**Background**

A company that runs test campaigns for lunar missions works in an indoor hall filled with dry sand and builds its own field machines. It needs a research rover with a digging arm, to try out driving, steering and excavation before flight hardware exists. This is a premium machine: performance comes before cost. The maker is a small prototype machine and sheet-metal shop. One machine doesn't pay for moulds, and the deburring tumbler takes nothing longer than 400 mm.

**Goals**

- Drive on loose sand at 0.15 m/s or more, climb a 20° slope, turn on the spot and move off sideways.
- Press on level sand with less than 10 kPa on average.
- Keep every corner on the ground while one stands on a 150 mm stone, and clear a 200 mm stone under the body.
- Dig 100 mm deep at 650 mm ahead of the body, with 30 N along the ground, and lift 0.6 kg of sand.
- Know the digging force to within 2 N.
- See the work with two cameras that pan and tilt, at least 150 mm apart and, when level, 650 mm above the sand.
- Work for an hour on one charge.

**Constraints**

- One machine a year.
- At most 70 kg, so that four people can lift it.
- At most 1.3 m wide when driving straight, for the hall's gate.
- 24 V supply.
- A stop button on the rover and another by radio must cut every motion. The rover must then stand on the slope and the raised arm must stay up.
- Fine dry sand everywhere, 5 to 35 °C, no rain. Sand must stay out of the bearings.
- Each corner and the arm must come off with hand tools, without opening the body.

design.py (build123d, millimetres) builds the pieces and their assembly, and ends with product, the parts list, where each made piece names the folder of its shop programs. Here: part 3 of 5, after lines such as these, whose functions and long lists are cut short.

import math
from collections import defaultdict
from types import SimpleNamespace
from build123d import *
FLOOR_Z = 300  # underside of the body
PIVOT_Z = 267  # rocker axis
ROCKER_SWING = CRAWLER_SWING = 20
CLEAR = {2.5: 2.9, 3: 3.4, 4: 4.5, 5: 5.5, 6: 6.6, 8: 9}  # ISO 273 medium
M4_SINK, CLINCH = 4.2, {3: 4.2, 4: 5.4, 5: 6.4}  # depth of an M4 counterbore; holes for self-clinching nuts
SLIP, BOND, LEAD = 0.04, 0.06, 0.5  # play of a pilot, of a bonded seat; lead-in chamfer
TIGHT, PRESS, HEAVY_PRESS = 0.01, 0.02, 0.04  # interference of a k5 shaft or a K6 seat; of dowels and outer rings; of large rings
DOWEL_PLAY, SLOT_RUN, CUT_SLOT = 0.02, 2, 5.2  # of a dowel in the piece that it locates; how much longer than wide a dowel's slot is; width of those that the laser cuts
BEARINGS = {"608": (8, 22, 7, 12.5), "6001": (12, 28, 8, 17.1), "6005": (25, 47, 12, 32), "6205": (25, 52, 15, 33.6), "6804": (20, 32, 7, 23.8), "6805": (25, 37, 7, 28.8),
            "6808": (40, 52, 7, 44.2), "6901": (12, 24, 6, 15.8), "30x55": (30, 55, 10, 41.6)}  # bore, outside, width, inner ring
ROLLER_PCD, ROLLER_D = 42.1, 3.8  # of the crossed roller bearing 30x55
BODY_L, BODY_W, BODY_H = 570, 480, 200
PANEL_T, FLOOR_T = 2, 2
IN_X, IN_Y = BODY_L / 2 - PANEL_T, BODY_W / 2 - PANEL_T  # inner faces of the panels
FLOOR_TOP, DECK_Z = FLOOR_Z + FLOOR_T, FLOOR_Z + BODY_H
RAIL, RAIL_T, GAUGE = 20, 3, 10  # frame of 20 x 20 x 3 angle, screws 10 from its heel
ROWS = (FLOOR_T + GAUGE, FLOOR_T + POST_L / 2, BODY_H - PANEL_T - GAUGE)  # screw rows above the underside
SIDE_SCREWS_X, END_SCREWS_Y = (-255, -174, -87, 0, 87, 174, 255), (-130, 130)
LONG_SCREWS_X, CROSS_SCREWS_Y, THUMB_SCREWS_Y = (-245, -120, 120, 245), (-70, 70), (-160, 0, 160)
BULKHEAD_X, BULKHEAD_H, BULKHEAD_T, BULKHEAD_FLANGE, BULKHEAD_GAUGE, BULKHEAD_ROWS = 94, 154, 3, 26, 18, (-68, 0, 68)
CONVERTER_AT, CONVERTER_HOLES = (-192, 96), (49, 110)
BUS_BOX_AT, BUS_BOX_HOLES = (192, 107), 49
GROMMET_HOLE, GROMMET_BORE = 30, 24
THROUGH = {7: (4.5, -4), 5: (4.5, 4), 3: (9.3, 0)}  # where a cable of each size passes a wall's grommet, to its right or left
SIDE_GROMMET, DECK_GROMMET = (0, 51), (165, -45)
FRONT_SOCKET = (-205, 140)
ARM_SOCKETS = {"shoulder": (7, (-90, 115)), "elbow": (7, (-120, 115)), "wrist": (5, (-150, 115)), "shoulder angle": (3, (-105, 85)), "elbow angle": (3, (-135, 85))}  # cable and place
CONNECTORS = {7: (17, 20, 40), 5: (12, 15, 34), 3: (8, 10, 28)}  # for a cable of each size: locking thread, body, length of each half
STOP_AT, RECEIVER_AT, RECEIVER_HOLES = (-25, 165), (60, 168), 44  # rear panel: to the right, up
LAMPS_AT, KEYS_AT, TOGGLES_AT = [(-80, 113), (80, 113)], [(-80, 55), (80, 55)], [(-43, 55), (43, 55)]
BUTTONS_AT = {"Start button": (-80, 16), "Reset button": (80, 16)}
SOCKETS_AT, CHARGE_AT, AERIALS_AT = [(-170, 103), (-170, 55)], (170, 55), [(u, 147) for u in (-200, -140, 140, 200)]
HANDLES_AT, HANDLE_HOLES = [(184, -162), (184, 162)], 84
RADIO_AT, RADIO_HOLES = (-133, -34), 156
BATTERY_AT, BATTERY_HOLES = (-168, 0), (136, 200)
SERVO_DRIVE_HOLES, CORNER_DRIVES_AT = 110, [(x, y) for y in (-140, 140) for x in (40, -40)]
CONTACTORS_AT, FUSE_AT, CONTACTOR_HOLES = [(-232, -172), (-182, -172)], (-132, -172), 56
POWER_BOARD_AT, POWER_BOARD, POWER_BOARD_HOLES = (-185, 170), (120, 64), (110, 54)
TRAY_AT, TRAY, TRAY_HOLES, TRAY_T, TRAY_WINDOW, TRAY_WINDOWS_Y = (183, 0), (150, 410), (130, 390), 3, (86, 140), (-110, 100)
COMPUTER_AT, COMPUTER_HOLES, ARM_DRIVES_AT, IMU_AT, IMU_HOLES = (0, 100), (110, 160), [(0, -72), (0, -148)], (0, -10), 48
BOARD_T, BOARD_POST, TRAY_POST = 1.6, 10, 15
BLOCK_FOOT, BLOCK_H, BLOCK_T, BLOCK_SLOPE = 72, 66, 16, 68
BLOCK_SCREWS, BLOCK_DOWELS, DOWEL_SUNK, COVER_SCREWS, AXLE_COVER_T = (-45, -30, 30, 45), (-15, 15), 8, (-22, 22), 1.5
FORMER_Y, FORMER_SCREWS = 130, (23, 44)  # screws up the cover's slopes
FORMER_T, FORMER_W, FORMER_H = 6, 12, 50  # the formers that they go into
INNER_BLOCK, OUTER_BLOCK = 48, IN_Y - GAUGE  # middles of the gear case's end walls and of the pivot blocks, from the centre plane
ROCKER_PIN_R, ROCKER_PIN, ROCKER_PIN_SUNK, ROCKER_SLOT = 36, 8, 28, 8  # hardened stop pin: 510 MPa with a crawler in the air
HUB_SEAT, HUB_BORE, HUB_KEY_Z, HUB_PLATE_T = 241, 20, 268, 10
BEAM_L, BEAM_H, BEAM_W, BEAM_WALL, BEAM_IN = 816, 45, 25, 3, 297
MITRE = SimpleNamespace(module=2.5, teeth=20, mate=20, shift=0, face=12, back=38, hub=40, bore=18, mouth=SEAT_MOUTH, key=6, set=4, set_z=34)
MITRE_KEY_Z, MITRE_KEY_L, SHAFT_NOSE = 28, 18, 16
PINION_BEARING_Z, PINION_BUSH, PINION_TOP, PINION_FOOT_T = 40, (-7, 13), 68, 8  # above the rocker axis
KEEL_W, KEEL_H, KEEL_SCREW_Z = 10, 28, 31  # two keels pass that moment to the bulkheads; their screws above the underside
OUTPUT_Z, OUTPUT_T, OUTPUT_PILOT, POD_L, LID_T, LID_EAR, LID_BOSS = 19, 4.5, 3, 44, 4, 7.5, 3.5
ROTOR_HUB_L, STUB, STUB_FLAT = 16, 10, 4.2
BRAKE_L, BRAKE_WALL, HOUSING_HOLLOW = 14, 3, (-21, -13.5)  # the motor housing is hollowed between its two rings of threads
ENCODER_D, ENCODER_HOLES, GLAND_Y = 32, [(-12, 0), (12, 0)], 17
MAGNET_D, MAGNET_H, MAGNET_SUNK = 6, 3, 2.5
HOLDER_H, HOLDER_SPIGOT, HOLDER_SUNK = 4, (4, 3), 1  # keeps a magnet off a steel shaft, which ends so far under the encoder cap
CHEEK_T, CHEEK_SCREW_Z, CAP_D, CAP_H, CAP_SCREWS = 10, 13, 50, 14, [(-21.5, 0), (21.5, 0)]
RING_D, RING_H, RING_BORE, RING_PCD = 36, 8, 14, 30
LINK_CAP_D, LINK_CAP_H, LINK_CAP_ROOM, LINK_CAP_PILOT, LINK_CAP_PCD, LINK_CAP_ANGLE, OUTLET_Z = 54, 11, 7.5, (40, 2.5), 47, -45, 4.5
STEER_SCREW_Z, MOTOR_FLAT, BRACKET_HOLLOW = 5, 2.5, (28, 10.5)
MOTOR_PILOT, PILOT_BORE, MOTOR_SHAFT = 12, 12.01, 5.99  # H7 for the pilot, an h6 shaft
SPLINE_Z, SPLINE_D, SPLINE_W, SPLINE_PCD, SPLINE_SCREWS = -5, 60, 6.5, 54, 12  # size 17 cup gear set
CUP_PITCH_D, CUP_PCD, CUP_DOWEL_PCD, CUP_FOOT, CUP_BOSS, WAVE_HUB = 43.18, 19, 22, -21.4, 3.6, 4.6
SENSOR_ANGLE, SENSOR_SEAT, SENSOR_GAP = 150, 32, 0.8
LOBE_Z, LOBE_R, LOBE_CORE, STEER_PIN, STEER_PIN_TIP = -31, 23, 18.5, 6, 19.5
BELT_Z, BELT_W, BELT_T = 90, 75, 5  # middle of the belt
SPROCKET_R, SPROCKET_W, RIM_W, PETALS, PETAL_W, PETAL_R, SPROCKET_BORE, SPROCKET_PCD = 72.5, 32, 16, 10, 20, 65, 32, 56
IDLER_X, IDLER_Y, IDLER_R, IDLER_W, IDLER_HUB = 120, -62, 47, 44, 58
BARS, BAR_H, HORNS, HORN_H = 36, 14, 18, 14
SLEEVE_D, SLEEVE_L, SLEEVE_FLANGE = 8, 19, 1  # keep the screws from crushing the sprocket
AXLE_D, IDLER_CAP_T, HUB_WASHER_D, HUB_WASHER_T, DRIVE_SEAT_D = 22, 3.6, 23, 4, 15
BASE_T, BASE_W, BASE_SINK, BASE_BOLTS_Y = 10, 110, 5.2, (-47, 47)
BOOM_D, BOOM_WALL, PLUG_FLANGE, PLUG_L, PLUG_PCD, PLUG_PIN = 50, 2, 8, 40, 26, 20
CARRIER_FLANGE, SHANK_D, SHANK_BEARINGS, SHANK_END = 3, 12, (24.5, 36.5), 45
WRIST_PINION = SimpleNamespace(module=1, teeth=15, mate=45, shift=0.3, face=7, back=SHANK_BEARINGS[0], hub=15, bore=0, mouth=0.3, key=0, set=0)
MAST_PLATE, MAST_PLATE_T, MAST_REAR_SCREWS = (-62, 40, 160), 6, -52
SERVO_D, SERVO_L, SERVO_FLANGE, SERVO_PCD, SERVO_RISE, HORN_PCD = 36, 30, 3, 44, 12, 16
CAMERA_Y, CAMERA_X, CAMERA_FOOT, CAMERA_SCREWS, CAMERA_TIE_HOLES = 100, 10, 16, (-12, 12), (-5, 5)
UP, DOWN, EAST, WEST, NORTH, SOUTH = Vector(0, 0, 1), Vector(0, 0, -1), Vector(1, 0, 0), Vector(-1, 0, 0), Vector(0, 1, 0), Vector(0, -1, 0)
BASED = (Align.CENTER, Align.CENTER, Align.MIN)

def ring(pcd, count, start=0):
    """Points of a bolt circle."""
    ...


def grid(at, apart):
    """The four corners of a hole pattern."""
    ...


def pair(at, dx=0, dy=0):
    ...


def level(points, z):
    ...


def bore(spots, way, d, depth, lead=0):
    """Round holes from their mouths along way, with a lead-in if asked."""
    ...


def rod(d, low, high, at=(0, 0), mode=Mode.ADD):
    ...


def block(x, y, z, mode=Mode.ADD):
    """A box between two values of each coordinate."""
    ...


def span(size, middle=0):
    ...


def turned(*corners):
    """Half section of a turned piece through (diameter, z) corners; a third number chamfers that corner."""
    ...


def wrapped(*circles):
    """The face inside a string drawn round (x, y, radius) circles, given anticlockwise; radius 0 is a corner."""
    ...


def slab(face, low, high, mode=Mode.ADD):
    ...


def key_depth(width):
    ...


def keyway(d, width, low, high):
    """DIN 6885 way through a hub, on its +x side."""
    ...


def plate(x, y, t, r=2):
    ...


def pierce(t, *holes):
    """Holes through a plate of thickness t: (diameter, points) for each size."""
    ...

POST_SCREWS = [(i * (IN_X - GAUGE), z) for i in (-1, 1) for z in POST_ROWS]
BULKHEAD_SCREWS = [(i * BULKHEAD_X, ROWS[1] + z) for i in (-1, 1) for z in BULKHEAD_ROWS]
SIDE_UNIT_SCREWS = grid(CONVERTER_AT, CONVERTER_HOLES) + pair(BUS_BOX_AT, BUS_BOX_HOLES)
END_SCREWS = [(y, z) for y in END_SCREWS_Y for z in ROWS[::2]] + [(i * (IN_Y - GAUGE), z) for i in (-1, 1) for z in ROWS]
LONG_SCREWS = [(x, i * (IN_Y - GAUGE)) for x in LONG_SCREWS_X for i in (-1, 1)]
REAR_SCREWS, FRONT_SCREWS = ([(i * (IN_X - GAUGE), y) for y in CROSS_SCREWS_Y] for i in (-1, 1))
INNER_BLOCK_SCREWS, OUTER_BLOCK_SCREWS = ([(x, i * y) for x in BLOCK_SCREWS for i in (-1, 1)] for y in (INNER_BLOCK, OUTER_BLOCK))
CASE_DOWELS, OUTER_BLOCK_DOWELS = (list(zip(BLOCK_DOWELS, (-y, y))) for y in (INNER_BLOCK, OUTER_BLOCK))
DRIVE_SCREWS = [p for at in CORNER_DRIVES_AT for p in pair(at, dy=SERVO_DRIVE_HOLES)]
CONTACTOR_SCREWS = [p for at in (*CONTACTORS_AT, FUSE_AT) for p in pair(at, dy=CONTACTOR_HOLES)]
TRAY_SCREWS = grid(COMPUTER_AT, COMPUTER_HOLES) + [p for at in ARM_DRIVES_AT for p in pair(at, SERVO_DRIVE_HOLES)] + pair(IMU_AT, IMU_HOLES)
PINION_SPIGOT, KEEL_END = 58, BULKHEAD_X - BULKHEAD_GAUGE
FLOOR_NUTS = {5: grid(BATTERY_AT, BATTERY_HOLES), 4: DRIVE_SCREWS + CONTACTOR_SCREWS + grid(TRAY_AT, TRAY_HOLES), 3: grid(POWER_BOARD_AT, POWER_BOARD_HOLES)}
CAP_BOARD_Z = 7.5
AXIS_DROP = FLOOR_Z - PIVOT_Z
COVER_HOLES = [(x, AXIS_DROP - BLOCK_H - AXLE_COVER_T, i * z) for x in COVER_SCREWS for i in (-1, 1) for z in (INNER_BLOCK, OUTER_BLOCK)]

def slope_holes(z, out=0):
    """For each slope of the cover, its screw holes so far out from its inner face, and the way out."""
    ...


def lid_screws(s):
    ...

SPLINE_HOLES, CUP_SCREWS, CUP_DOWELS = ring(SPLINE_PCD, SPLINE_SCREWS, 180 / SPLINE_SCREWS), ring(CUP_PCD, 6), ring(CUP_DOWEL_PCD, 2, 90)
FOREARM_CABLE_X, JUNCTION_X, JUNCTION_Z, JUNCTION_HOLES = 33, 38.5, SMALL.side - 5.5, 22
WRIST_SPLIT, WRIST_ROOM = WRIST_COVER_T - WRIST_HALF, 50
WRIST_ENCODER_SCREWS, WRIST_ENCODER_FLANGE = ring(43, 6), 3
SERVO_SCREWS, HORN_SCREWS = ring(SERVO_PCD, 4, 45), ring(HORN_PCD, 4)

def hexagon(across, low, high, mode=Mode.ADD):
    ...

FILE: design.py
def make_clinch_nut(m, across):
    with BuildPart() as nut:
        revolve(turned((m, -0.9), (CLINCH[m], -0.9), (CLINCH[m], 0), (across, 0), (across, min(2, m / 2)), (m, min(2, m / 2))), Axis.Z)
    return nut.part


def make_washer(inside, outside, t):
    with BuildPart() as washer:
        revolve(turned((inside, 0), (outside, 0), (outside, t), (inside, t)), Axis.Z)
    return washer.part


def make_dowel(d, length):
    with BuildPart() as dowel:
        revolve(turned((0, 0), (d, 0, 0.1 * d), (d, length, 0.1 * d), (0, length)), Axis.Z)
    return dowel.part


def make_magnet():
    with BuildPart() as magnet:
        revolve(turned((0, 0), (MAGNET_D, 0, 0.2), (MAGNET_D, MAGNET_H, 0.2), (0, MAGNET_H)), Axis.Z)
    return magnet.part


def make_key(width, length):
    with BuildPart() as key:
        with BuildSketch():
            SlotOverall(length, width)
        extrude(amount=width)
        chamfer(key.edges().group_by(Axis.Z)[0], 0.2)
    return key.part


def make_inner_ring(size):
    inside, _, width, ring_d = BEARINGS[size]
    with BuildPart() as inner:
        revolve(turned((inside, 0, 0.3), (ring_d, 0), (ring_d, width), (inside, width, 0.3)), Axis.Z)
    return inner.part


def make_outer_ring(size):  # with its balls or rollers and seals
    _, outside, width, ring_d = BEARINGS[size]
    lip = (outside + ring_d) / 2
    with BuildPart() as outer:
        revolve(turned((ring_d + 0.2, 0.3), (lip, 0.3), (lip, 0), (outside, 0, 0.3), (outside, width, 0.3), (lip, width), (lip, width - 0.3), (ring_d + 0.2, width - 0.3)), Axis.Z)
    return outer.part


def make_crossed_roller_ring(side):  # side is -1 for the inner ring, which is drawn with the rollers as a ridge, and 1 for the outer
    inside, outside, width, _ = BEARINGS["30x55"]
    seat, lip, crest, half = outside if side > 0 else inside, ROLLER_PCD + side * 0.5, ROLLER_PCD + max(side, 0) * 0.5, ROLLER_D * 0.707
    track = [(lip, width / 2 + half), (crest, width / 2 + half), (crest + 2 * half, width / 2), (crest, width / 2 - half), (lip, width / 2 - half)]
    with BuildPart() as race:
        revolve(turned((lip, 0), (seat, 0, 0.4), (seat, width, 0.4), (lip, width), *dict.fromkeys(track)), Axis.Z)
        if side < 0:
            rod(inside + 0.8, *span(0.32, width / 2), mode=Mode.SUBTRACT)  # the seam
    return race.part


def make_sprocket_sleeve():
    neck = SLEEVE_L - SLEEVE_FLANGE
    with BuildPart() as sleeve:
        revolve(turned((6.4, 0), (SLEEVE_D, 0, 0.3), (SLEEVE_D, neck), (10.8, neck), (10.8, SLEEVE_L), (6.4, SLEEVE_L)), Axis.Z)
    return sleeve.part


def make_shaft_seal(d, outside, width):  # the air side lies on z = 0
    back, wall = 0.3 * width, 0.4 * width
    with BuildPart() as seal:
        revolve(turned((d + wall, 0), (outside, 0, 0.5), (outside, width, 0.5), (outside - wall, width), (outside - wall, back), (d + wall + 1, back), (d + wall + 1.5, width - 0.5), (d + wall, width - 0.5),
                       (d, 0.7 * width), (d + wall - 0.2, back)), Axis.Z)
    return seal.part


def make_bush(d, length):
    with BuildPart() as bush:
        revolve(turned((d, 0, 0.2), (d + 2, 0, 0.3), (d + 2, length, 0.3), (d, length, 0.2)), Axis.Z)
        block(span(0.25), (-d, 0), (0, length), Mode.SUBTRACT)  # the joint
    return bush.part


def make_circlip(groove, t, width, gap, lug, hole):  # DIN 471
    inner, across = groove / 2, gap / 2 + hole
    with BuildPart() as clip:
        with BuildSketch() as flat:
            with Locations((0, 0.2 * width)):
                Circle(inner + 0.8 * width)
            with Locations(*pair((0, -0.6 * inner), 2 * across)):
                Rectangle(2 * hole, inner + lug, align=(Align.CENTER, Align.MAX))
            Circle(inner + lug, mode=Mode.INTERSECT)
            Circle(inner, mode=Mode.SUBTRACT)
            Rectangle(gap, inner + 2 * lug, align=(Align.CENTER, Align.MAX), mode=Mode.SUBTRACT)
            fillet(flat.vertices(), 0.15 * width)
            with Locations(*pair((0, -math.sqrt((inner + lug - hole) ** 2 - across**2)), 2 * across)):
                Circle(hole / 2, mode=Mode.SUBTRACT)
        extrude(amount=t)
    return clip.part


def make_standoff(m, across, length):
    with BuildPart() as standoff:
        hexagon(across, 0, length)
        rod(m, -6, 0)
        rod(m, length - 7, length, mode=Mode.SUBTRACT)
    return standoff.part


def make_shoulder_screw():
    with BuildPart() as screw:
        revolve(turned((0, -16), (6, -16, LEAD), (6, -10), (8, -10), (8, 0), (13, 0), (13, 5.5, LEAD), (0, 5.5)), Axis.Z)
        hexagon(4, 2, 5.5, Mode.SUBTRACT)
    return screw.part


def make_eye_bolt():
    with BuildPart() as bolt:
        revolve(turned((0, -12), (5, -12, LEAD), (5, 0), (12, 0), (12, 2), (5, 6), (0, 6)), Axis.Z)
        with Locations((0, 0, 15)):
            Torus(9.5, 2.3, rotation=(90, 0, 0))
    return bolt.part


def make_thumb_screw():
    with BuildPart() as screw:
        revolve(turned((0, -8), (4, -8, LEAD), (4, 0), (8, 0), (8, 5), (12, 5, LEAD), (12, 11, LEAD), (0, 11)), Axis.Z)
    return screw.part


SIDE_CABLES = [(d, (side * u, v)) for side in (-1, 1) for d, (u, v) in THROUGH.items()]


def make_grommet(cables):  # its skin is punched a fifth under each cable's size and slit to the rim; it grips them and keeps the sand out
    with BuildPart() as grommet:
        revolve(turned((0, 0), (GROMMET_BORE, 0), (GROMMET_BORE, 2.2, 0.4), (37, 2.2, 0.8), (37, 0), (GROMMET_HOLE, 0), (GROMMET_HOLE, -PANEL_T), (37, -PANEL_T), (37, -4.2, 0.8),
                       (GROMMET_BORE, -4.2, 0.4), (GROMMET_BORE, -PANEL_T), (0, -PANEL_T)), Axis.Z)
        for d, at in cables:
            rod(d, -PANEL_T, 0, at, Mode.SUBTRACT)  # as the cable stretches it
    return grommet.part


def make_cable_bush():
    top, low = MAST_PLATE_T, -PANEL_T
    with BuildPart() as bush:
        revolve(turned((11.5, top + 1.2, 0.4), (17, top + 1.2), (17, top), (13.8, top), (13.8, low), (14.8, low), (13.4, low - 2), (11.5, low - 2)), Axis.Z)
        for x, y in ((17, 2), (2, 17)):  # leaves four fingers
            block(span(x), span(y), (low - 2, top), Mode.SUBTRACT)
    return bush.part


def make_cable_seal(d):  # for a cable of d in a hole of d + 2; it is sold a fifth thicker than it sits
    with BuildPart() as seal:
        revolve(turned((d, 1.5), (d + 5, 1.5, 0.4), (d + 5, 0), (d + 2, 0), (d + 2, -5, 0.4), (d, -5)), Axis.Z)
    return seal.part


def make_gland():
    with BuildPart() as gland:
        revolve(turned((0, -5), (12, -5), (12, 0), (13, 0), (13, 15, 2), (0, 15)), Axis.Z)
        hexagon(14, 0, 3)
        hexagon(14, 6, 11)
        rod(7.2, -5, 15, mode=Mode.SUBTRACT)
    return gland.part


TIE_BUNDLE, BEAM_TIE_X, BEAM_BUNDLE = (0, -31.5), 295, (0, -19.5)
COUPLING_X, COUPLING_TIE_X, COUPLING_RISE = 200, 188, {7: 3, 3: 17.2, 5: -14.5}  # each corner's leads part behind the beam


def make_cable_tie(*circles):
    with BuildPart() as tie:
        slab(wrapped(*[(x, y, r + 1.2) for x, y, r in circles]), *span(4.8))
        x, y, r = circles[0]
        block(span(7, x), (y - r - 6, y - r - 1), span(7.5))
        slab(wrapped(*circles), -4, 4, Mode.SUBTRACT)
    return tie.part


def make_boom_tie():
    return make_cable_tie((*TIE_BUNDLE, 8), (0, 0, BOOM_D / 2))


def make_beam_tie():
    x, y = BEAM_H / 2, BEAM_W / 2
    return make_cable_tie((*BEAM_BUNDLE, 8), (x, -y, 0.01), (x, y, 0.01), (-x, y, 0.01), (-x, -y, 0.01))


def make_coupling_tie():
    x, y = BEAM_H / 2, BEAM_W / 2
    middle, upper, lower = ((rise, -y - CONNECTORS[d][1] / 2, CONNECTORS[d][1] / 2) for d, rise in COUPLING_RISE.items())
    return make_cable_tie(middle, upper, (x, -y, 0.01), (x, y, 0.01), (-x, y, 0.01), (-x, -y, 0.01), lower)


LOCK_L, PANEL_SOCKET_T, PANEL_SOCKET_L = 7, 3, 12


def keyed_mouth(d, z):
    """A socket's locking thread, with the key inside it."""
    thread = CONNECTORS[d][0]
    rod(thread, z, z + LOCK_L)
    rod(thread - 2.5, z + 2, z + LOCK_L, mode=Mode.SUBTRACT)
    block(span(1.2), (thread / 2 - 2.2, thread / 2 - 1), (z + 2, z + LOCK_L - 1))


def make_line_socket(d):
    _, body, length = CONNECTORS[d]
    with BuildPart() as socket:
        revolve(turned((0, -length), (d + 2, -length), (body, -0.65 * length), (body, 0, LEAD), (0, 0)), Axis.Z)
        keyed_mouth(d, 0)
    return socket.part


def make_panel_socket(d):
    with BuildPart() as socket:
        revolve(turned((0, -PANEL_SOCKET_L), (16, -PANEL_SOCKET_L, LEAD), (16, 0), (22, 0), (22, PANEL_SOCKET_T, LEAD), (0, PANEL_SOCKET_T)), Axis.Z)
        keyed_mouth(d, PANEL_SOCKET_T)
    return socket.part


def make_plug(d):
    thread, body, length = CONNECTORS[d]
    with BuildPart() as plug:
        revolve(turned((thread, 0), (body - 0.6, 0, 0.3), (body - 0.6, 11, 0.3), (body - 2, 11), (body - 2, 0.7 * length), (d + 2, length), (0, length), (0, LOCK_L + 0.6), (thread, LOCK_L + 0.6)), Axis.Z)
    return plug.part


# ================================================================ bought drive parts
def make_reducer_housing(s):
    with BuildPart() as case:
        revolve(turned((s.shaft + 0.9, -s.depth), (s.body, -s.depth, 0.8), (s.body, 0), (s.od, 0), (s.od, s.flange), (s.body, s.flange), (s.body, OUTPUT_Z - OUTPUT_PILOT - 0.5, 0.8),
                       (s.output + 0.9, OUTPUT_Z - OUTPUT_PILOT - 0.5), (s.output + 0.9, 2), (s.shaft + 0.9, 2)), Axis.Z)
        bore(level(ring(s.pcd, s.count), 0), UP, 3.5, s.flange)
    return case.part


def make_reducer_output(s):
    with BuildPart() as disc:
        revolve(turned((s.shaft + 0.9, 2.3), (s.output - 0.02, 2.3, 0.5), (s.output - 0.02, OUTPUT_Z, 0.3), (s.shaft + 5, OUTPUT_Z), (s.shaft + 5, OUTPUT_Z - 1), (s.shaft + 0.9, OUTPUT_Z - 1)), Axis.Z)
        bore(level(ring(s.output_pcd, 8), OUTPUT_Z), DOWN, s.screw, 1.5 * s.screw)
    return disc.part


def make_reducer_input(s):
    with BuildPart() as shaft:
        revolve(turned((s.bore, s.input), (s.input_d, s.input, 0.3), (s.input_d, -s.depth - 0.4), (s.shaft, -s.depth - 0.4), (s.shaft, OUTPUT_Z + 1, 0.5), (s.bore, OUTPUT_Z + 1)), Axis.Z)
        bore(level(ring(s.input_pcd, 6), s.input), UP, 3, 4.5)
    return shaft.part


def make_stator(s):  # laminations, with the rim that seats on the housing's shoulder
    with BuildPart() as stack:
        revolve(turned((s.gap, 0), (s.motor, 0, 0.2), (s.motor, s.stack, 0.2), (s.gap, s.stack)), Axis.Z)
        with Locations((0, 0, s.stack / 2)):
            with PolarLocations(s.gap / 2, 18):
                Box(2.4, 1.2, s.stack, mode=Mode.SUBTRACT)
    return stack.part


def make_windings(s):  # the end turns
    tall, outer, inner = (s.wound - s.stack) / 2, s.motor - 2 * s.rim, s.gap + 2.6
    with BuildPart() as windings:
        for root, tip in ((0, -tall), (s.stack, s.stack + tall)):
            revolve(turned((inner, root), (outer, root), (outer, tip, 0.3 * tall), (inner, tip, 0.3 * tall)), Axis.Z)
            with Locations((0, 0, tip)):
                with PolarLocations(s.leads, 18):
                    Box((outer - inner) / 2 + 2, 0.5 + s.motor / 150, 1.5 * tall, mode=Mode.SUBTRACT)  # between the coils
    return windings.part


def make_motor_leads(s):  # the Hall board with its sensors and pads, and the first length of the phase leads
    top = (s.wound + s.stack) / 2
    with BuildPart() as leads:
        rod(2 * s.leads + 4, top, top + 1.2)
        rod(s.gap + 0.8, top, top + 1.2, mode=Mode.SUBTRACT)
        block((-s.motor, 0), span(s.motor), (top, top + 1.2), Mode.SUBTRACT)
        with Locations((0, 0, s.stack + 0.2)):
            with PolarLocations(s.gap / 2 + 0.65, 3, -12, 36):
                Box(1, 2.8, top + 0.8 - s.stack, align=BASED)
        for k in range(-2, 3):
            block(span(1.2, s.leads), span(1.2, 1.4 * k), (top, top + 2.5))
        for at in ring(2 * s.leads, 18, 170)[:3]:
            rod(s.wire, top, top + 15, at)
    return leads.part


def make_rotor(s):
    outer = s.gap - 1.2
    with BuildPart() as rotor:
        revolve(turned((s.rotor, -2, 0.3), (outer, -2), (outer, s.stack + 2), (s.rotor, s.stack + 2, 0.3)), Axis.Z)
        with Locations((0, 0, s.stack / 2)):
            with PolarLocations(outer / 2, 20):
                Box(3, 0.5, s.stack + 4, mode=Mode.SUBTRACT)  # between the magnets
    return rotor.part


def make_brake(s):
    room, screws = s.brake_pcd - 4.5, level(ring(s.brake_pcd, 3), BRAKE_L)
    with BuildPart() as body:
        revolve(turned((STUB + 4, 0), (s.brake_d, 0), (s.brake_d, BRAKE_L, LEAD), (STUB + 4, BRAKE_L), (STUB + 4, 5.2), (room, 5.2), (room, 1.8), (STUB + 4, 1.8)), Axis.Z)
        bore(screws, DOWN, CLEAR[2.5], BRAKE_L)
        bore(screws, DOWN, 5, 5)
    return body.part


def make_brake_disc(s):
    with BuildPart() as disc:
        revolve(turned((0, 0.5), (STUB + 3, 0.5), (STUB + 3, 2), (s.brake_pcd - 5, 2), (s.brake_pcd - 5, 5), (STUB + 3, 5), (STUB + 3, 8), (0, 8)), Axis.Z)
        with BuildSketch():
            Circle(STUB / 2)
            with Locations((STUB_FLAT + 0.03, 0)):
                Rectangle(STUB, STUB, align=(Align.MIN, Align.CENTER), mode=Mode.SUBTRACT)
        extrude(amount=8, mode=Mode.SUBTRACT)
    return disc.part


def make_circular_spline():
    with BuildPart() as spline:
        revolve(turned((1.002 * CUP_PITCH_D, 0), (SPLINE_D - 0.02, 0, 0.3), (SPLINE_D - 0.02, SPLINE_W, 0.3), (1.002 * CUP_PITCH_D, SPLINE_W)), Axis.Z)
        bore(level(SPLINE_HOLES, 0), UP, 3.5, SPLINE_W)
    return spline.part


def make_flexspline():
    d, low, boss = 0.993 * CUP_PITCH_D, CUP_FOOT, 27.2
    with BuildPart() as cup:
        revolve(turned((11, low), (boss, low), (boss, low + 0.25), (d - 0.5, low + 0.25, 1.8), (d - 0.5, -0.5), (d, 0), (d, SPLINE_W), (d - 1.5, SPLINE_W), (d - 1.5, low + 0.8, 1.5),
                       (boss, low + 0.8), (boss, low + CUP_BOSS), (11, low + CUP_BOSS)), Axis.Z)
        bore(level(CUP_SCREWS, low), UP, CLEAR[5], CUP_BOSS)
        bore(level(CUP_DOWELS, low), UP, 3 + DOWEL_PLAY, CUP_BOSS)
    return cup.part


WAVE_HUB_D = 18.8


def make_wave_generator():  # its hub points into the cup
    d, top = 0.95 * CUP_PITCH_D, SPLINE_W - 0.3
    with BuildPart() as plug:
        revolve(turned((6, -WAVE_HUB), (WAVE_HUB_D, -WAVE_HUB), (WAVE_HUB_D, 0), (33, 0), (33, 3), (38, 3), (38, 0), (d, 0, 0.3), (d, top), (6, top)), Axis.Z)
        bore([(WAVE_HUB_D / 2, 0, -WAVE_HUB / 2)], WEST, 3, WAVE_HUB_D / 2)
    return plug.part


def make_gearmotor(d, gearbox, length, pcd, m):
    """Planetary gearbox, brushless motor, brake if it has one, and encoder in a row; the face lies on z = 0."""
    with BuildPart() as case:
        revolve(turned((6.2, -8), (6.2, 2), (MOTOR_PILOT, 2), (MOTOR_PILOT, 0), (d, 0, 0.3), (d, -gearbox), (d - 1, -gearbox - 0.5), (d, -gearbox - 1),
                       (d, 10 - length), (d - 1, 9.5 - length), (d, 9 - length), (d, -length, 1), (0, -length), (0, -8)), Axis.Z)
        bore(level(ring(pcd, 4, 45), 0), DOWN, m, 4.5)
    return case.part


def make_gearmotor_shaft(length):
    with BuildPart() as shaft:
        revolve(turned((0, -7.8), (MOTOR_SHAFT, -7.8), (MOTOR_SHAFT, length, 0.3), (0, length)), Axis.Z)
        block((MOTOR_FLAT, 4), span(6), (6, length), Mode.SUBTRACT)
    return shaft.part


def bevel_section(g, scale):
    """One tooth on the back cone, drawn in towards the apex by scale."""
    cone = math.atan2(g.teeth, g.mate)
    pitch_r = g.module * g.teeth / 2
    virtual, pressure = pitch_r / math.cos(cone), math.radians(20)
    thick = g.module * (math.pi / 2 + 2 * g.shift * math.tan(pressure) - 0.08)
    flank = []
    for rise in (-1.5, -0.6, 0, 0.5, 1):
        r = virtual + g.module * (rise + g.shift)
        roll = math.acos(min(1, virtual * math.cos(pressure) / r))
        half = thick / 2 / virtual + math.tan(pressure) - pressure - math.tan(roll) + roll
        flank.append((r * math.cos(half) - virtual, r * math.sin(half)))
    points = [(u, -v) for u, v in flank] + flank[::-1]
    return Face(Wire.make_polygon([Vector(pitch_r + u * math.cos(cone), v, pitch_r / math.tan(cone) - u * math.sin(cone)) * scale for u, v in points]))


def make_bevel_gear(g):
    """Straight bevel gear with its apex on the origin; keyway and a tooth lie at +x, the set screw at +y."""
    cone, pitch_r = math.atan2(g.teeth, g.mate), g.module * g.teeth / 2
    toe, root = 1 - g.face * math.sin(cone) / pitch_r, g.module * (1.25 - g.shift)
    r, z = pitch_r - root * math.cos(cone), pitch_r / math.tan(cone) + root * math.sin(cone)
    under = 1.2 * g.module
    rim = (r - under * math.cos(cone), z + under * math.sin(cone))
    with BuildPart(mode=Mode.PRIVATE) as tooth:
        loft([bevel_section(g, 0.998), bevel_section(g, toe)], ruled=True)
    with BuildPart() as gear:
        revolve(turned((g.bore, z * toe), (2 * r * toe, z * toe), (2 * r, z), (2 * rim[0], rim[1]), (g.hub, rim[1] + 0.2), (g.hub, g.back, 0.3), (g.bore, g.back, g.mouth)), Axis.Z)
        with PolarLocations(0, g.teeth):
            add(tooth.part)
        if g.key:
            keyway(g.bore, g.key, 0, g.back)
        if g.set:
            bore([(0, g.hub / 2, g.set_z)], SOUTH, g.set, g.hub / 2)
    return gear.part


def make_wrist_pinion():
    """A bevel pinion on a shank; the motor's shaft slides in its flatted bore."""
    root, clip, seat = WRIST_PINION.back - 1, SHANK_BEARINGS[1] + 6, SHANK_D + TIGHT
    with BuildPart() as pinion:
        add(make_bevel_gear(WRIST_PINION))
        revolve(turned((0, root), (seat, root), (seat, clip), (11.5, clip), (11.5, clip + 1.1), (seat, clip + 1.1), (seat, SHANK_END, 0.3), (0, SHANK_END)), Axis.Z)
        with BuildSketch() as hole:
            Circle(3)
            with Locations((-MOTOR_FLAT - 0.02, 0)):
                Rectangle(6, 6, align=(Align.MAX, Align.CENTER), mode=Mode.SUBTRACT)
        slab(hole.sketch, SHANK_END - 15, SHANK_END, Mode.SUBTRACT)
    return pinion.part


def make_ring_encoder():
    with BuildPart() as case:
        revolve(turned((22, 0), (RING_D, 0, 0.3), (RING_D, RING_H, LEAD), (22, RING_H)), Axis.Z)
        bore(level(ring(RING_PCD, 2), 0), UP, 2.5, 6)
    return case.part


def make_wrist_encoder():
    with BuildPart() as case:
        revolve(turned((22, 0), (WRIST_ROOM - 1, 0, 0.3), (WRIST_ROOM - 1, WRIST_ENCODER_FLANGE), (RING_D, WRIST_ENCODER_FLANGE), (RING_D, RING_H, LEAD), (22, RING_H)), Axis.Z)
        block(span(8), (-WRIST_ROOM, -RING_D / 2), (0, WRIST_ENCODER_FLANGE), Mode.SUBTRACT)  # the cable leaves here
        pierce(WRIST_ENCODER_FLANGE, (2.5, WRIST_ENCODER_SCREWS))
    return case.part


def make_encoder_ring():
    with BuildPart() as scale:
        revolve(turned((RING_BORE + SLIP, 1), (21.4, 1), (21.4, RING_H), (RING_BORE + SLIP, RING_H)), Axis.Z)
    return scale.part


def make_servo():
    """Round geared servo; z = 0 is the back of its flange."""
    with BuildPart() as case:
        revolve(turned((0, -SERVO_L), (SERVO_D, -SERVO_L, 1), (SERVO_D, 0), (51, 0), (51, SERVO_FLANGE), (27.9, SERVO_FLANGE), (27.9, SERVO_RISE - 2, LEAD), (22.2, SERVO_RISE - 2), (22.2, 2), (0, 2)), Axis.Z)
        bore(level(SERVO_SCREWS, 0), UP, CLEAR[3], SERVO_FLANGE)
    return case.part


def make_servo_output():
    with BuildPart() as horn:
        rod(22, 2.2, SERVO_RISE)
        bore(level(HORN_SCREWS, SERVO_RISE), DOWN, 3, 7)
    return horn.part


def belt_line(rise):
    return wrapped((0, 0, SPROCKET_R + rise), (-IDLER_X, IDLER_Y, IDLER_R + rise), (IDLER_X, IDLER_Y, IDLER_R + rise))


def belt_stations(count, phase=0):
    """Even places along the belt's cords, from its top; y points out of the belt."""
    cord = belt_line(BELT_T / 2).wire()
    top = cord.param_at_point((0, SPROCKET_R + BELT_T / 2))
    for k in range(count):
        at = (top + (k + phase) / count) % 1
        here, way = cord.position_at(at), cord.tangent_at(at)
        way = way if way.cross(here - Vector(0, IDLER_Y)).Z > 0 else -way
        yield Location(Plane(here, x_dir=way, z_dir=UP))


def make_belt():
    cord = BELT_T / 2
    with BuildPart() as belt:
        with BuildSketch():
            add(belt_line(BELT_T))
            with Locations(*belt_stations(BARS, 0.5)):  # tread bars
                Polygon((-7.5, 0), (7.5, 0), (4.5, cord + BAR_H - 0.1), (-4.5, cord + BAR_H - 0.1), align=None)
            add(belt_line(0), mode=Mode.SUBTRACT)
        extrude(amount=BELT_W / 2, both=True)
        with BuildSketch() as horns:
            with Locations(*belt_stations(HORNS)):
                Polygon((-4, -cord - HORN_H), (4, -cord - HORN_H), (8, -1), (-8, -1), align=None)
        for way in (-1, 1):
            slab(horns.sketch, *span(7, way * (RIM_W / 2 + 4.5)))
    return belt.part


SENSOR_L, SENSOR_NOSE = 14, SENSOR_SEAT - LOBE_R - SENSOR_GAP


def make_home_sensor():  # it seats on its collar
    with BuildPart() as sensor:
        revolve(turned((0, -SENSOR_NOSE), (5, -SENSOR_NOSE, 0.3), (5, 0), (7, 0), (7, SENSOR_L, 1), (0, SENSOR_L)), Axis.Z)
        hexagon(8, 0, 5)
    return sensor.part


# ================================================================ bought electrics
def housed(size, foot, holes, m, sockets):
    """A unit in a case on a 3 mm foot with screw holes; its sockets (x, y, length, width) open upward."""
    with BuildPart() as unit:
        plate(span(foot[0]), span(foot[1]), 3, 3)
        block(span(size[0]), span(size[1]), (3, size[2]))
        chamfer(unit.edges().group_by(Axis.Z)[-1], 1.5)
        pierce(3, (m, holes))
        for x, y, length, width in sockets:
            block(span(length, x), span(width, y), (size[2], size[2] + 5))
            block(span(length - 2, x), span(width - 2, y), (size[2] + 1, size[2] + 5), Mode.SUBTRACT)
    return unit.part


BATTERY_H, SERVO_DRIVE_H, COMPUTER_H, CONTACTOR_H, CONVERTER_H, SMALL_UNIT_H = 130, 28, 55, 50, 26, 22
FUSE_WAYS = {"Battery": (-8, 11), "Charge": (12, 11), "Drive": (-16, -11), "Arm": (0, -11), "Control": (16, -11)}
BATTERY_PLUG, DRIVE_PLUGS, AERIAL_PLUGS, RADIO_PLUGS = (30, -100), (15, 36), (-54, -18, 18, 54), {"Supply": (18, -14), "Network": (18, 14)}
COMPUTER_PLUGS = {name: (-54 + 18 * k, -55) for k, name in enumerate(("Network", "Start button", "right camera", "left camera", "Inertial unit", "CAN", "Supply"))}
CONTACTOR_IN, CONTACTOR_COIL, CONTACTOR_WAYS = (10, -12), (-10, -12), grid((0, 8.5), (20, 11))
BUS_WAYS = [(x, y) for y in range(-26, 27, 13) for x in (-9, 9)]


def make_battery():
    return housed((120, 256, BATTERY_H), (150, 230), grid((0, 0), BATTERY_HOLES), CLEAR[5], [(*BATTERY_PLUG, 26, 14)])


def make_servo_drive():
    return housed((66, 98, SERVO_DRIVE_H), (70, 120), pair((0, 0), dy=SERVO_DRIVE_HOLES), CLEAR[4], [(i * DRIVE_PLUGS[0], j * DRIVE_PLUGS[1], 22, 11) for i in (-1, 1) for j in (-1, 0, 1)])


def make_computer():
    return housed((130, 146, COMPUTER_H), (130, 172), grid((0, 0), COMPUTER_HOLES), CLEAR[4], [(*at, 16, 14) for at in COMPUTER_PLUGS.values()])


def make_contactor():
    return housed((42, 44, CONTACTOR_H), (30, 68), pair((0, 0), dy=CONTACTOR_HOLES), CLEAR[4], [(*CONTACTOR_IN, 15, 15), (*CONTACTOR_COIL, 10, 8), *[(*at, 16, 9) for at in CONTACTOR_WAYS]])


def make_fuse_block():
    return housed((50, 44, SMALL_UNIT_H), (50, 68), pair((0, 0), dy=CONTACTOR_HOLES), CLEAR[4], [(*at, 14.5, 15) for at in FUSE_WAYS.values()])


def make_converter():
    return housed((60, 98, CONVERTER_H), (60, 120), grid((0, 0), CONVERTER_HOLES), 3, [(0, y, 20, 9) for y in (-36, 36)])


def make_bus_box():
    return housed((40, 70, SMALL_UNIT_H), (60, 70), pair((0, 0), BUS_BOX_HOLES), 3, [(*at, 15, 11) for at in BUS_WAYS])


def make_inertial_unit():
    return housed((36, 36, SMALL_UNIT_H), (58, 36), pair((0, 0), IMU_HOLES), CLEAR[4], [(0, 0, 12, 8)])


def make_radio():
    return housed((70, 144, SMALL_UNIT_H), (70, 168), pair((0, 0), dy=RADIO_HOLES), 4, [(-22, y, 9, 9) for y in AERIAL_PLUGS] + [(*at, 16, 14) for at in RADIO_PLUGS.values()])


def make_stop_receiver():
    with BuildPart() as receiver:
        block(span(62), span(28), (0, 25))
        chamfer(receiver.edges().group_by(Axis.Z)[-1], 1.5)
        bore(level(pair((0, 0), RECEIVER_HOLES), 0), UP, 3, 7)
        with Locations(Plane((0, 14, 12), z_dir=NORTH)):
            Cylinder(5, 8, align=BASED)
            Cylinder(2.5, 44, align=BASED)
        with Locations(Plane((-31, 2, 12), z_dir=WEST)):
            Cylinder(10, 14, align=BASED)
    return receiver.part


def make_stop_body():
    with BuildPart() as body:
        revolve(turned((0, -30), (15, -30), (15, -10), (16, -10), (16, 0), (20, 0), (20, 5, 1), (13.4, 5), (13.4, 0), (0, 0)), Axis.Z)
    return body.part


def make_stop_head():
    with BuildPart() as head:
        revolve(turned((0, 4.2), (13, 4.2), (13, 11), (25, 11, 1), (25, 23), (0, 23)), Axis.Z)
        fillet(head.edges().group_by(Axis.Z)[-1], 5)
    return head.part


def make_lamp():
    with BuildPart() as lamp:
        revolve(turned((0, -40), (20, -40), (20, -26), (22, -26), (22, 0), (29, 0), (29, 3), (26, 3), (26, 13), (0, 13)), Axis.Z)
        fillet(lamp.edges().group_by(Axis.Z)[-1], 5)
    return lamp.part


def make_capped_socket(shell):
    with BuildPart() as socket:
        revolve(turned((0, -18), (shell, -18), (shell, 0), (25, 0), (25, 3), (26, 3, 0.4), (26, 14, 2), (0, 14)), Axis.Z)
        with BuildSketch(Plane.YZ):  # the strap that keeps the cap
            with Locations((-19, 8)):
                Ellipse(12, 6)
                Ellipse(10.3, 4.3, mode=Mode.SUBTRACT)
        extrude(amount=2.5, both=True)
    return socket.part


def make_key_switch():
    with BuildPart() as switch:
        plate(span(26), (-24, 15), 2, 5)
        revolve(turned((0, -28), (16, -28), (16, 0), (24, 0), (24, 16, 2), (0, 16)), Axis.Z)
        block(span(1.6), span(9), (12, 16), Mode.SUBTRACT)
    return switch.part


BUTTON_L = 16


def make_push_button():  # in a guard against knocks
    with BuildPart() as button:
        plate(span(14), span(14), 4, 3)
        bore([(0, 0, 4)], DOWN, 11, 2)
        rod(8, -BUTTON_L, 3.5)
    return button.part


def make_toggle():
    with BuildPart() as toggle:
        block(span(13), span(8), (-12, -PANEL_T))
        rod(6, -PANEL_T, 7)
        with Locations(Location((0, 0, 6), (6, 0, 0))):
            Cone(1, 1.5, 13, align=BASED)
    return toggle.part


def make_aerial():
    with BuildPart() as aerial:
        revolve(turned((0, -9), (6, -9), (6, 0), (9, 0), (9, 6), (6, 7), (6, 22), (0, 22)), Axis.Z)
        with Locations(Plane((0, -5, 22), z_dir=NORTH)):
            Cone(3.6, 2.6, 86, align=BASED)
    return aerial.part


def make_marker():
    with BuildPart() as marker:
        revolve(turned((0, -4), (3, -4), (3, 0), (8, 0), (8, 2), (4, 3), (4, 10), (0, 10)), Axis.Z)
        with Locations((0, 0, 14)):
            Sphere(6.5)
    return marker.part


def make_stick_on_marker():
    with BuildPart() as marker:
        revolve(turned((0, 0), (14, 0), (14, 2), (6, 4), (6, 12), (0, 12)), Axis.Z)
        with Locations((0, 0, 16)):
            Sphere(6.5)
    return marker.part


def make_handle():
    with BuildPart() as handle:
        for at in pair((0, 0), HANDLE_HOLES):
            rod(9, 0, 22, at)
        with Locations((0, 0, 16)):
            Cylinder(4, HANDLE_HOLES, rotation=(0, 90, 0))
        bore(level(pair((0, 0), HANDLE_HOLES), 0), UP, 4, 9)
    return handle.part


def make_junction():
    with BuildPart() as junction:
        plate(span(JUNCTION_HOLES + 8), span(11), 3)
        block(span(15), span(11), (3, 22))
        chamfer(junction.edges().group_by(Axis.Z)[-1], 1.5)
        pierce(3, (CLEAR[3], pair((0, 0), JUNCTION_HOLES)))
    return junction.part


CAMERA_REAR, CAMERA_FRONT, CAMERA_H, CAMERA_GROOVES_Y = -72, 30, 21, (-15, -5, 5, 15)


def make_camera():  # its origin lies between the screws in its foot
    with BuildPart() as camera:
        block((CAMERA_REAR, CAMERA_FRONT), span(44), (0, CAMERA_H))
        block((CAMERA_REAR - 6, CAMERA_REAR), span(45), (-0.5, CAMERA_H + 0.5))
        block((CAMERA_FRONT, CAMERA_FRONT + 5), span(45), (-0.5, CAMERA_H + 0.5))
        chamfer(camera.edges().filter_by(Axis.X), 3)
        for y in CAMERA_GROOVES_Y:  # leave ribs along the extruded case
            block((CAMERA_REAR, CAMERA_FRONT), span(2.5, y), (CAMERA_H - 1, CAMERA_H), Mode.SUBTRACT)
        bore([(x, 0, 0) for x in CAMERA_SCREWS], UP, 4, 8)
        with Locations(Plane((CAMERA_FRONT + 5, 0, CAMERA_H / 2), z_dir=EAST)):
            Cylinder(9, 10, align=BASED)
        bore([(CAMERA_FRONT + 15, 0, CAMERA_H / 2)], WEST, 14, 2)
        with Locations(Plane((CAMERA_REAR - 6, -12, CAMERA_H / 2), z_dir=WEST)):
            Cylinder(5, 10, align=BASED)
    return camera.part


# ================================================================ what goes where, and in which order
PLACES, BODIES, JOINS = defaultdict(list), defaultdict(list), []
JOINTS, COUPLES, STOPS, DRIVES, CABLES = [], [], [], [], []
HERE, FLIP, SIDEWAYS = Location(), Rot(180, 0, 0), Rot(90, 0, 0)
SIDES = {"right": HERE, "left": Rot(0, 0, 180)}


def lifted(z):
    return Pos(0, 0, z)


def facing(spot, way, x_dir=None):
    return Location(Plane(spot, x_dir=x_dir, z_dir=way))


def numbers(vector):
    return [round(v, 5) for v in vector]

class Bench:
    """A sub-assembly. Its pieces are placed in frame and move with body; way is always the side that a piece comes from."""

    def __init__(self, name, frame, body, steps=None):
        self.name, self.frame, self.body, self.steps = name, frame, body, [] if steps is None else steps

    def at(self, place=HERE, body=None):
        """The same sub-assembly, in other coordinates or for another body."""
        return Bench(self.name, self.frame * place, body or self.body, self.steps)

    def aside(self, name, place=HERE, body=None):
        return Bench(f"{self.name} {name}", self.frame * place, body or self.body)

    def point(self, spot=(0, 0, 0)):
        return (self.frame * Pos(*spot)).position

    def way(self, way):
        return self.point(way) - self.point()

    def lay(self, piece, place=HERE, body=None):
        PLACES[piece].append(self.frame * place)
        copy = f"{piece}-{len(PLACES[piece])}"
        BODIES[body or self.body].append(copy)
        return copy

    def step(self, copies, way=UP, travel=120, **more):
        self.steps.append({"put": copies, **(more or ({"from": numbers(self.way(way)), "travel": travel} if self.steps else {}))})

    def put(self, piece, place=HERE, way=UP, travel=120, body=None, **joins):
        """One piece; press=copy, glue=copy and so on join it to what is there."""
        copy = self.lay(piece, place, body)
        self.step([copy], way, travel)
        JOINS.extend([copy, other, kind] for kind, other in joins.items())
        return copy

    def several(self, piece, places, way=UP, travel=120):
        copies = [self.lay(piece, place) for place in places]
        self.step(copies, way, travel)
        return copies

    def unit(self, parts, place=HERE, way=UP, travel=120):
        """The parts of one bought unit, as (piece, body)."""
        copies = [self.lay(piece, place, body) for piece, body in parts]
        self.step(copies, way, travel)
        return copies

    def screws(self, kind, spots, way):
        """Screws whose heads bear on spots."""
        return self.several(kind, [facing(spot, way) for spot in spots], way, float(kind.split("x")[-1]) + 10)

    def dowels(self, kind, spots, way, seat):
        """Pins that are pressed into the copy seat until their inner ends lie on spots."""
        pins = self.several(f"Dowel {kind}", [facing(spot, way) for spot in spots], way, 50)
        JOINS.extend([pin, seat, "press"] for pin in pins)
        return pins

    def clinch(self, m, spots, way, sheet):
        JOINS.extend([nut, sheet, "press"] for nut in self.several(f"Clinch nut M{m}", [facing(spot, way) for spot in spots], way, 20))

    def bearing(self, size, z, way, inner, outer, seat):
        """A bearing from z up, its rings on two bodies and one of them pressed on or in the copy seat."""
        rings = self.unit([(f"Bearing {size} inner ring", inner), (f"Bearing {size} outer ring", outer)], lifted(z), way)
        JOINS.append([rings[seat not in BODIES[inner]], seat, "press"])

    def key(self, kind, d, z):
        self.put(kind, facing((d / 2 - key_depth(int(kind[4])), 0, z), EAST, UP), EAST, 40)

    def fit(self, other, way=UP, travel=200):
        self.steps.append({"group": other.name, "steps": other.steps})
        self.step(["@" + other.name], way, travel)

    def hinge(self, name, on, swing=None, axis=UP, spot=(0, 0, 0), **more):
        """This body turns on another."""
        JOINTS.append({"name": name, "type": "hinge", "on": on, "moves": self.body, "at": numbers(self.point(spot)), "axis": numbers(self.way(axis)), **({"range": list(swing)} if swing else {}), **more})


def about(pose, low, high):
    return (low - pose, high - pose)


def drive(joint, by, rated, peak, speed, **more):
    DRIVES.append({"joint": joint, "by": by, "rated": rated, "peak": peak, "speed": speed, **more})


def cable(d, *stations, finish="black rubber"):
    """A cable through (bench, spot) stations; a third entry gives its heading there."""
    points = [bench.point(spot) for bench, spot, *_ in stations]
    legs = [(b - a).normalized() for a, b in zip(points, points[1:])]
    through = [[bench.body, numbers(here), numbers(bench.way(way[0]) if way else (before + after).normalized())]
               for (bench, _, *way), here, before, after in zip(stations, points, legs[:1] + legs, legs + legs[-1:])]
    CABLES.append({"d": d, "finish": finish, "through": through})


def encoder_cap(bench, z):
    """Reads the magnet in a shaft's end."""
    cap = bench.aside("encoder", lifted(z))
    cap.put("Cable seal 3", facing((0, -CAP_D / 2, OUTLET_Z), SOUTH), SOUTH, press=cap.put("Encoder cap"))
    cap.put("Encoder board", lifted(CAP_BOARD_Z) * Rot(0, 180, 0), DOWN)
    cap.screws("Tapping screw 2.2x6.5", level(ENCODER_HOLES, CAP_BOARD_Z - BOARD_T), DOWN)
    bench.fit(cap)
    bench.screws("Cap screw M3x20", level(CAP_SCREWS, z + CAP_H), UP)
    return cap


def encoder_magnet(bench, z, shaft):
    """A magnet on its holder, in the end of a steel shaft under the encoder cap at z."""
    holder = bench.put("Magnet holder", lifted(z - HOLDER_SUNK), glue=shaft)
    bench.put("Magnet", lifted(z - HOLDER_SUNK + HOLDER_H - MAGNET_SUNK), glue=holder)


def set_screw(bench, g):
    """It keeps a keyed gear on its shoulder."""
    bench.screws(f"Set screw M{g.set}x5", [(0, g.bore / 2 - 0.01 + 5, g.set_z)], NORTH)


def motor_unit(bench, s, joint, output, ratio, size=""):
    """Housing, frameless motor and reducer; the rotor is a body of its own."""
    def named(piece):
        return (size + piece).capitalize()

    spinning, seat = f"{joint} rotor", lifted(s.stator) * FLIP
    housing = bench.put(named("motor housing"))
    stator = bench.unit([(named(piece), None) for piece in ("stator", "windings", "motor leads")], seat * Rot(0, 0, -10), DOWN)
    JOINS.append([stator[0], housing, "glue"])
    gear = bench.aside("reducer", body=spinning)
    parts = [gear.lay(named("reducer housing"), Rot(0, 0, 180 / s.count), bench.body), gear.lay(named("reducer output"), Rot(0, 0, output[1]), output[0]), gear.lay(named("reducer input"))]
    gear.step(parts)
    hub = gear.put(named("rotor hub"), way=DOWN)
    gear.screws("Cap screw M3x20", level(ring(s.input_pcd, 3, 60), s.input - ROTOR_HUB_L), DOWN)
    rotor = gear.put(named("rotor"), seat, DOWN, glue=hub)
    gear.put("Magnet", lifted(s.stub + MAGNET_SUNK) * FLIP, DOWN, glue=hub)
    bench.fit(gear)
    gear.hinge(spinning, bench.body)
    COUPLES.append({"follows": spinning, "drive": joint, "ratio": ratio, "between": [parts[2], parts[1]], "unit": True})
    return [stator[0], rotor]


def close_motor(bench, s, joint, brake, size=""):
    """The brake, and the lid with its encoder board and gland; the lid's screws also hold the leg or the pod."""
    bench.unit([(brake, None), (f"{brake} disc", f"{joint} rotor")], lifted(s.brake) * FLIP, DOWN)
    bench.screws("Cap screw M2.5x12", level(ring(s.brake_pcd, 3), s.brake - BRAKE_L + 5), DOWN)
    lid = bench.aside("lid")
    lid.put((size + "motor lid").capitalize())
    lid.put("Encoder board", lifted(s.lid + LID_BOSS))
    lid.screws("Button screw M2.5x6", level(ENCODER_HOLES, s.lid + LID_BOSS + BOARD_T), UP)
    lid.put("Cable gland", facing((0, GLAND_Y, s.lid - LID_T), DOWN), DOWN)
    bench.fit(lid, DOWN)
    bench.screws("Cap screw M4x55", level(lid_screws(s), s.lid - LID_T), DOWN)


# ---------------------------------------------------------------- floor, half shafts and differential
rover = Bench("rover", HERE, "body")
floor = rover.put("Floor", lifted(FLOOR_Z))
for m, spots in FLOOR_NUTS.items():
    rover.clinch(m, level(spots, FLOOR_Z), DOWN, floor)


def rails(z, turn):
    for side in SIDES.values():
        for piece, place, nuts in (("Long rail", Pos(0, -IN_Y, z), LONG_SCREWS_X), ("Cross rail", Pos(-IN_X, 0, z) * Rot(0, 0, -90), CROSS_SCREWS_Y)):
            rail = rover.aside(f"{piece.lower()} {len(PLACES[piece]) + 1}", side * place * turn)
            copy = rail.put(piece)
            rail.clinch(4, [(x, GAUGE, RAIL_T) for x in nuts], UP, copy)
            if rail.point().X > IN_Y:  # the front rails carry the arm
                rail.clinch(5, [(x, RAIL_T, GAUGE) for x in BASE_BOLTS_Y], NORTH, copy)
            if rail.point().X < -IN_Y and z > FLOOR_TOP:
                rail.clinch(4, [(x, GAUGE, RAIL_T) for x in THUMB_SCREWS_Y], UP, copy)
            rover.fit(rail)


rails(FLOOR_TOP, HERE)
rover.screws("Button screw M4x8", level(LONG_SCREWS + REAR_SCREWS + FRONT_SCREWS, FLOOR_Z), DOWN)
axle, ROCKERS, MITRES = Bench("axle", lifted(PIVOT_Z), "body"), {}, {}
case = axle.put("Gear case")
axle.put("Bush 18x20", lifted(PINION_BUSH[0]), press=case)
axle.dowels("5x16", level(CASE_DOWELS, AXIS_DROP - DOWEL_SUNK), UP, case)
for name, side in SIDES.items():
    well = axle.at(side * SIDEWAYS, f"{name} rocker")
    MITRES[name] = well.put("Mitre gear", way=NORTH)
    rocker = ROCKERS[name] = well.aside(f"{name} half shaft")
    shaft = rocker.put("Half shaft")
    rocker.bearing("6005", INNER_BLOCK + BLOCK_T / 2 - 12, DOWN, rocker.body, "body", shaft)
    rocker.bearing("6005", OUTER_BLOCK - BLOCK_T / 2, UP, rocker.body, "body", shaft)
    pivot = rocker.at(lifted(OUTER_BLOCK) * Rot(0, 180, 0), "body")
    outer = pivot.put("Pivot block", way=DOWN)
    pivot.dowels("5x16", [(BLOCK_DOWELS[1], AXIS_DROP - DOWEL_SUNK, 0)], NORTH, outer)
    rocker.key("Key 6x18", MITRE.bore, MITRE_KEY_Z)
    rocker.key("Key 6x32", HUB_BORE, HUB_KEY_Z)
    hub = rocker.aside("hub")
    pin, = hub.dowels("8x40", [(-ROCKER_PIN_R, 0, HUB_SEAT + ROCKER_PIN_SUNK)], DOWN, hub.put("Rocker hub"))
    rocker.fit(hub)
    rocker.put("Hub washer", lifted(BEAM_IN))
    rocker.screws("Cap screw M6x16", [(0, 0, BEAM_IN + HUB_WASHER_T)], UP)
    well.fit(rocker)
    set_screw(well, MITRE)
    rocker.hinge(rocker.body, "body", (-ROCKER_SWING, ROCKER_SWING), holds_by="load")
    STOPS += [{"joint": rocker.body, "at": end, "between": [pin, outer]} for end in (-ROCKER_SWING, ROCKER_SWING)]
rover.fit(axle, DOWN)
rover.screws("Cap screw M5x12", level(OUTER_BLOCK_SCREWS, FLOOR_TOP + RAIL_T), UP)

differential = Bench("differential", lifted(PIVOT_Z), "body")
pinion = differential.at(Rot(0, 0, 180 / MITRE.teeth), "differential")
housing = differential.put("Pinion housing")
differential.bearing("6205", PINION_BEARING_Z, DOWN, pinion.body, "body", housing)
spindle = pinion.aside("pinion")
shaft = spindle.put("Pinion shaft")
spindle.key("Key 6x18", MITRE.bore, MITRE_KEY_Z)
gear = spindle.put("Mitre gear", way=DOWN)
set_screw(spindle, MITRE)
pinion.fit(spindle, DOWN)
pinion.put("Circlip 25", lifted(PINION_BEARING_Z + 15), snap=shaft)
encoder_magnet(pinion, PINION_TOP, shaft)
rocker_encoder = encoder_cap(differential, PINION_TOP)
rover.fit(differential)
pinion.hinge("differential", "body")
COUPLES += [{"follows": "differential", "drive": "right rocker", "ratio": -1, "between": [gear, MITRES["right"]]},
            {"follows": "left rocker", "drive": "differential", "ratio": -1, "between": [MITRES["left"], gear]}]
rover.several("Keel", [Pos(0, y, FLOOR_TOP + PINION_FOOT_T) for y in (-INNER_BLOCK, INNER_BLOCK)])
rover.screws("Cap screw M5x45", level(INNER_BLOCK_SCREWS, FLOOR_TOP + PINION_FOOT_T + KEEL_H), UP)
under = rover.at(ROCKERS["right"].frame)
trough = under.aside("axle cover")
trough.put("Axle cover")
for z in (-FORMER_Y, FORMER_Y):
    trough.put("Cover former", lifted(z - FORMER_T / 2), NORTH)
    for spots, way in slope_holes(z, AXLE_COVER_T):
        trough.screws("Button screw M3x6", spots, way)
under.fit(trough, SOUTH)
under.screws("Button screw M4x8", COVER_HOLES, SOUTH)

# ---------------------------------------------------------------- frame and panels
PANELS = {}
for name, side in SIDES.items():
    wall = PANELS[name] = Bench(f"{name} wall", side * facing((0, -IN_Y, FLOOR_Z), SOUTH, EAST), "body")
    panel = wall.put("Side panel")
    for end in (-1, 1):
        wall.put("Post", wall.frame.inverse() * side * facing((end * IN_X, -IN_Y, FLOOR_Z + ROWS[1]), NORTH, DOWN * end), DOWN)
    wall.put("Converter", Pos(*CONVERTER_AT) * FLIP, DOWN)
    wall.put("Bus box", Pos(*BUS_BOX_AT) * FLIP, DOWN)
    wall.screws("Button screw M3x6", level(POST_SCREWS + SIDE_UNIT_SCREWS, PANEL_T), UP)
    wall.put("Side grommet", Pos(*SIDE_GROMMET, PANEL_T), snap=panel)
    rover.at(wall.frame).fit(wall)
    rover.at(wall.frame).screws("Button screw M3x6", [(x, ROWS[0], PANEL_T) for x in SIDE_SCREWS_X], UP)
for side in SIDES.values():
    rover.put("Bulkhead", side * Pos(KEEL_END, 0, FLOOR_Z + ROWS[1]), travel=200)
    rover.at(side).screws("Cap screw M5x12", [(KEEL_END + BULKHEAD_T, y, FLOOR_Z + KEEL_SCREW_Z) for y in (-INNER_BLOCK, INNER_BLOCK)], EAST)
rails(DECK_Z - PANEL_T, Rot(0, 180, 0))
for wall in PANELS.values():
    rover.at(wall.frame).screws("Button screw M3x6", level(BULKHEAD_SCREWS + [(x, ROWS[2]) for x in SIDE_SCREWS_X], PANEL_T), UP)


def panel_mount(bench, parts, spots, nut):
    for spot in spots:
        bench.unit([(piece, None) for piece in parts], Pos(*spot, PANEL_T))
    bench.several(nut, [facing((*spot, 0), DOWN) for spot in spots], DOWN)


rear, front = (Bench(f"{name} wall", side * facing((-IN_X, 0, FLOOR_Z), WEST, SOUTH), "body") for name, side in zip(("rear", "front"), SIDES.values()))
rear.put("Rear panel")
panel_mount(rear, ("Stop button", "Stop button head"), [STOP_AT], "Panel nut M16")
for colour, spot in zip(("Red", "Green"), LAMPS_AT):
    panel_mount(rear, (f"{colour} lamp",), [spot], "Panel nut M22")
panel_mount(rear, ("Key switch",), KEYS_AT, "Panel nut M16")
panel_mount(rear, ("Capped socket",), SOCKETS_AT, "Panel nut M16")
panel_mount(rear, ("Charge socket",), [CHARGE_AT], "Panel nut M22")
panel_mount(rear, ("Aerial",), AERIALS_AT, "Panel nut M6")
for piece, way in (("Toggle switch", DOWN), ("Panel nut M6", UP)):
    rear.several(piece, [Pos(*spot, PANEL_T) for spot in TOGGLES_AT], way)
rear.put("Stop receiver", Pos(*RECEIVER_AT, PANEL_T))
rear.screws("Button screw M3x6", level(pair(RECEIVER_AT, RECEIVER_HOLES), 0), DOWN)
front.put("Front panel")
for d in CONNECTORS:
    panel_mount(front, (f"Panel socket {d}",), [at for size, at in ARM_SOCKETS.values() if size == d], "Panel nut M16")
panel_mount(front, ("Capped socket",), [FRONT_SOCKET], "Panel nut M16")
for wall, way in ((rear, WEST), (front, EAST)):
    rover.fit(wall, way)
    rover.at(wall.frame).screws("Button screw M3x6", level(END_SCREWS, PANEL_T), UP)
rover.at(rear.frame).several("Push button", [Pos(*at, PANEL_T) for at in BUTTONS_AT.values()])
for at in BUTTONS_AT.values():
    rover.step([rover.at(rear.frame).lay("Panel nut M8", facing((*at, -RAIL_T), DOWN))], path=[numbers(EAST * 60), numbers(UP * BODY_H)])

# ---------------------------------------------------------------- electrics: they go in, and come out, from above with only the deck off
inside = rover.at(lifted(FLOOR_TOP))
inside.put("Battery", Pos(*BATTERY_AT), travel=200)
inside.screws("Cap screw M5x8", level(grid(BATTERY_AT, BATTERY_HOLES), 3), UP)
inside.several("Servo drive", [Pos(*at) for at in CORNER_DRIVES_AT])
inside.several("Contactor", [Pos(*at) for at in CONTACTORS_AT])
inside.put("Fuse block", Pos(*FUSE_AT))
inside.screws("Button screw M4x8", level(DRIVE_SCREWS + CONTACTOR_SCREWS, 3), UP)
inside.several("Standoff M3x10", [Pos(*at) for at in grid(POWER_BOARD_AT, POWER_BOARD_HOLES)])
inside.put("Power board", Pos(*POWER_BOARD_AT, BOARD_POST))
inside.screws("Button screw M3x6", level(grid(POWER_BOARD_AT, POWER_BOARD_HOLES), BOARD_POST + BOARD_T), UP)
inside.several("Standoff M4x15", [Pos(*at) for at in grid(TRAY_AT, TRAY_HOLES)])
tray = inside.at(Pos(*TRAY_AT, TRAY_POST + TRAY_T))
bare = tray.aside("tray")
bare.clinch(4, level(TRAY_SCREWS, -TRAY_T), DOWN, bare.put("Tray", lifted(-TRAY_T)))
tray.fit(bare)
tray.put("Computer", Pos(*COMPUTER_AT))
tray.several("Servo drive", [Pos(*at) * Rot(0, 0, 90) for at in ARM_DRIVES_AT])
tray.put("Inertial unit", Pos(*IMU_AT))
tray.screws("Button screw M4x8", level(TRAY_SCREWS, 3), UP)
tray.screws("Button screw M4x8", level(grid((0, 0), TRAY_HOLES), 0), UP)
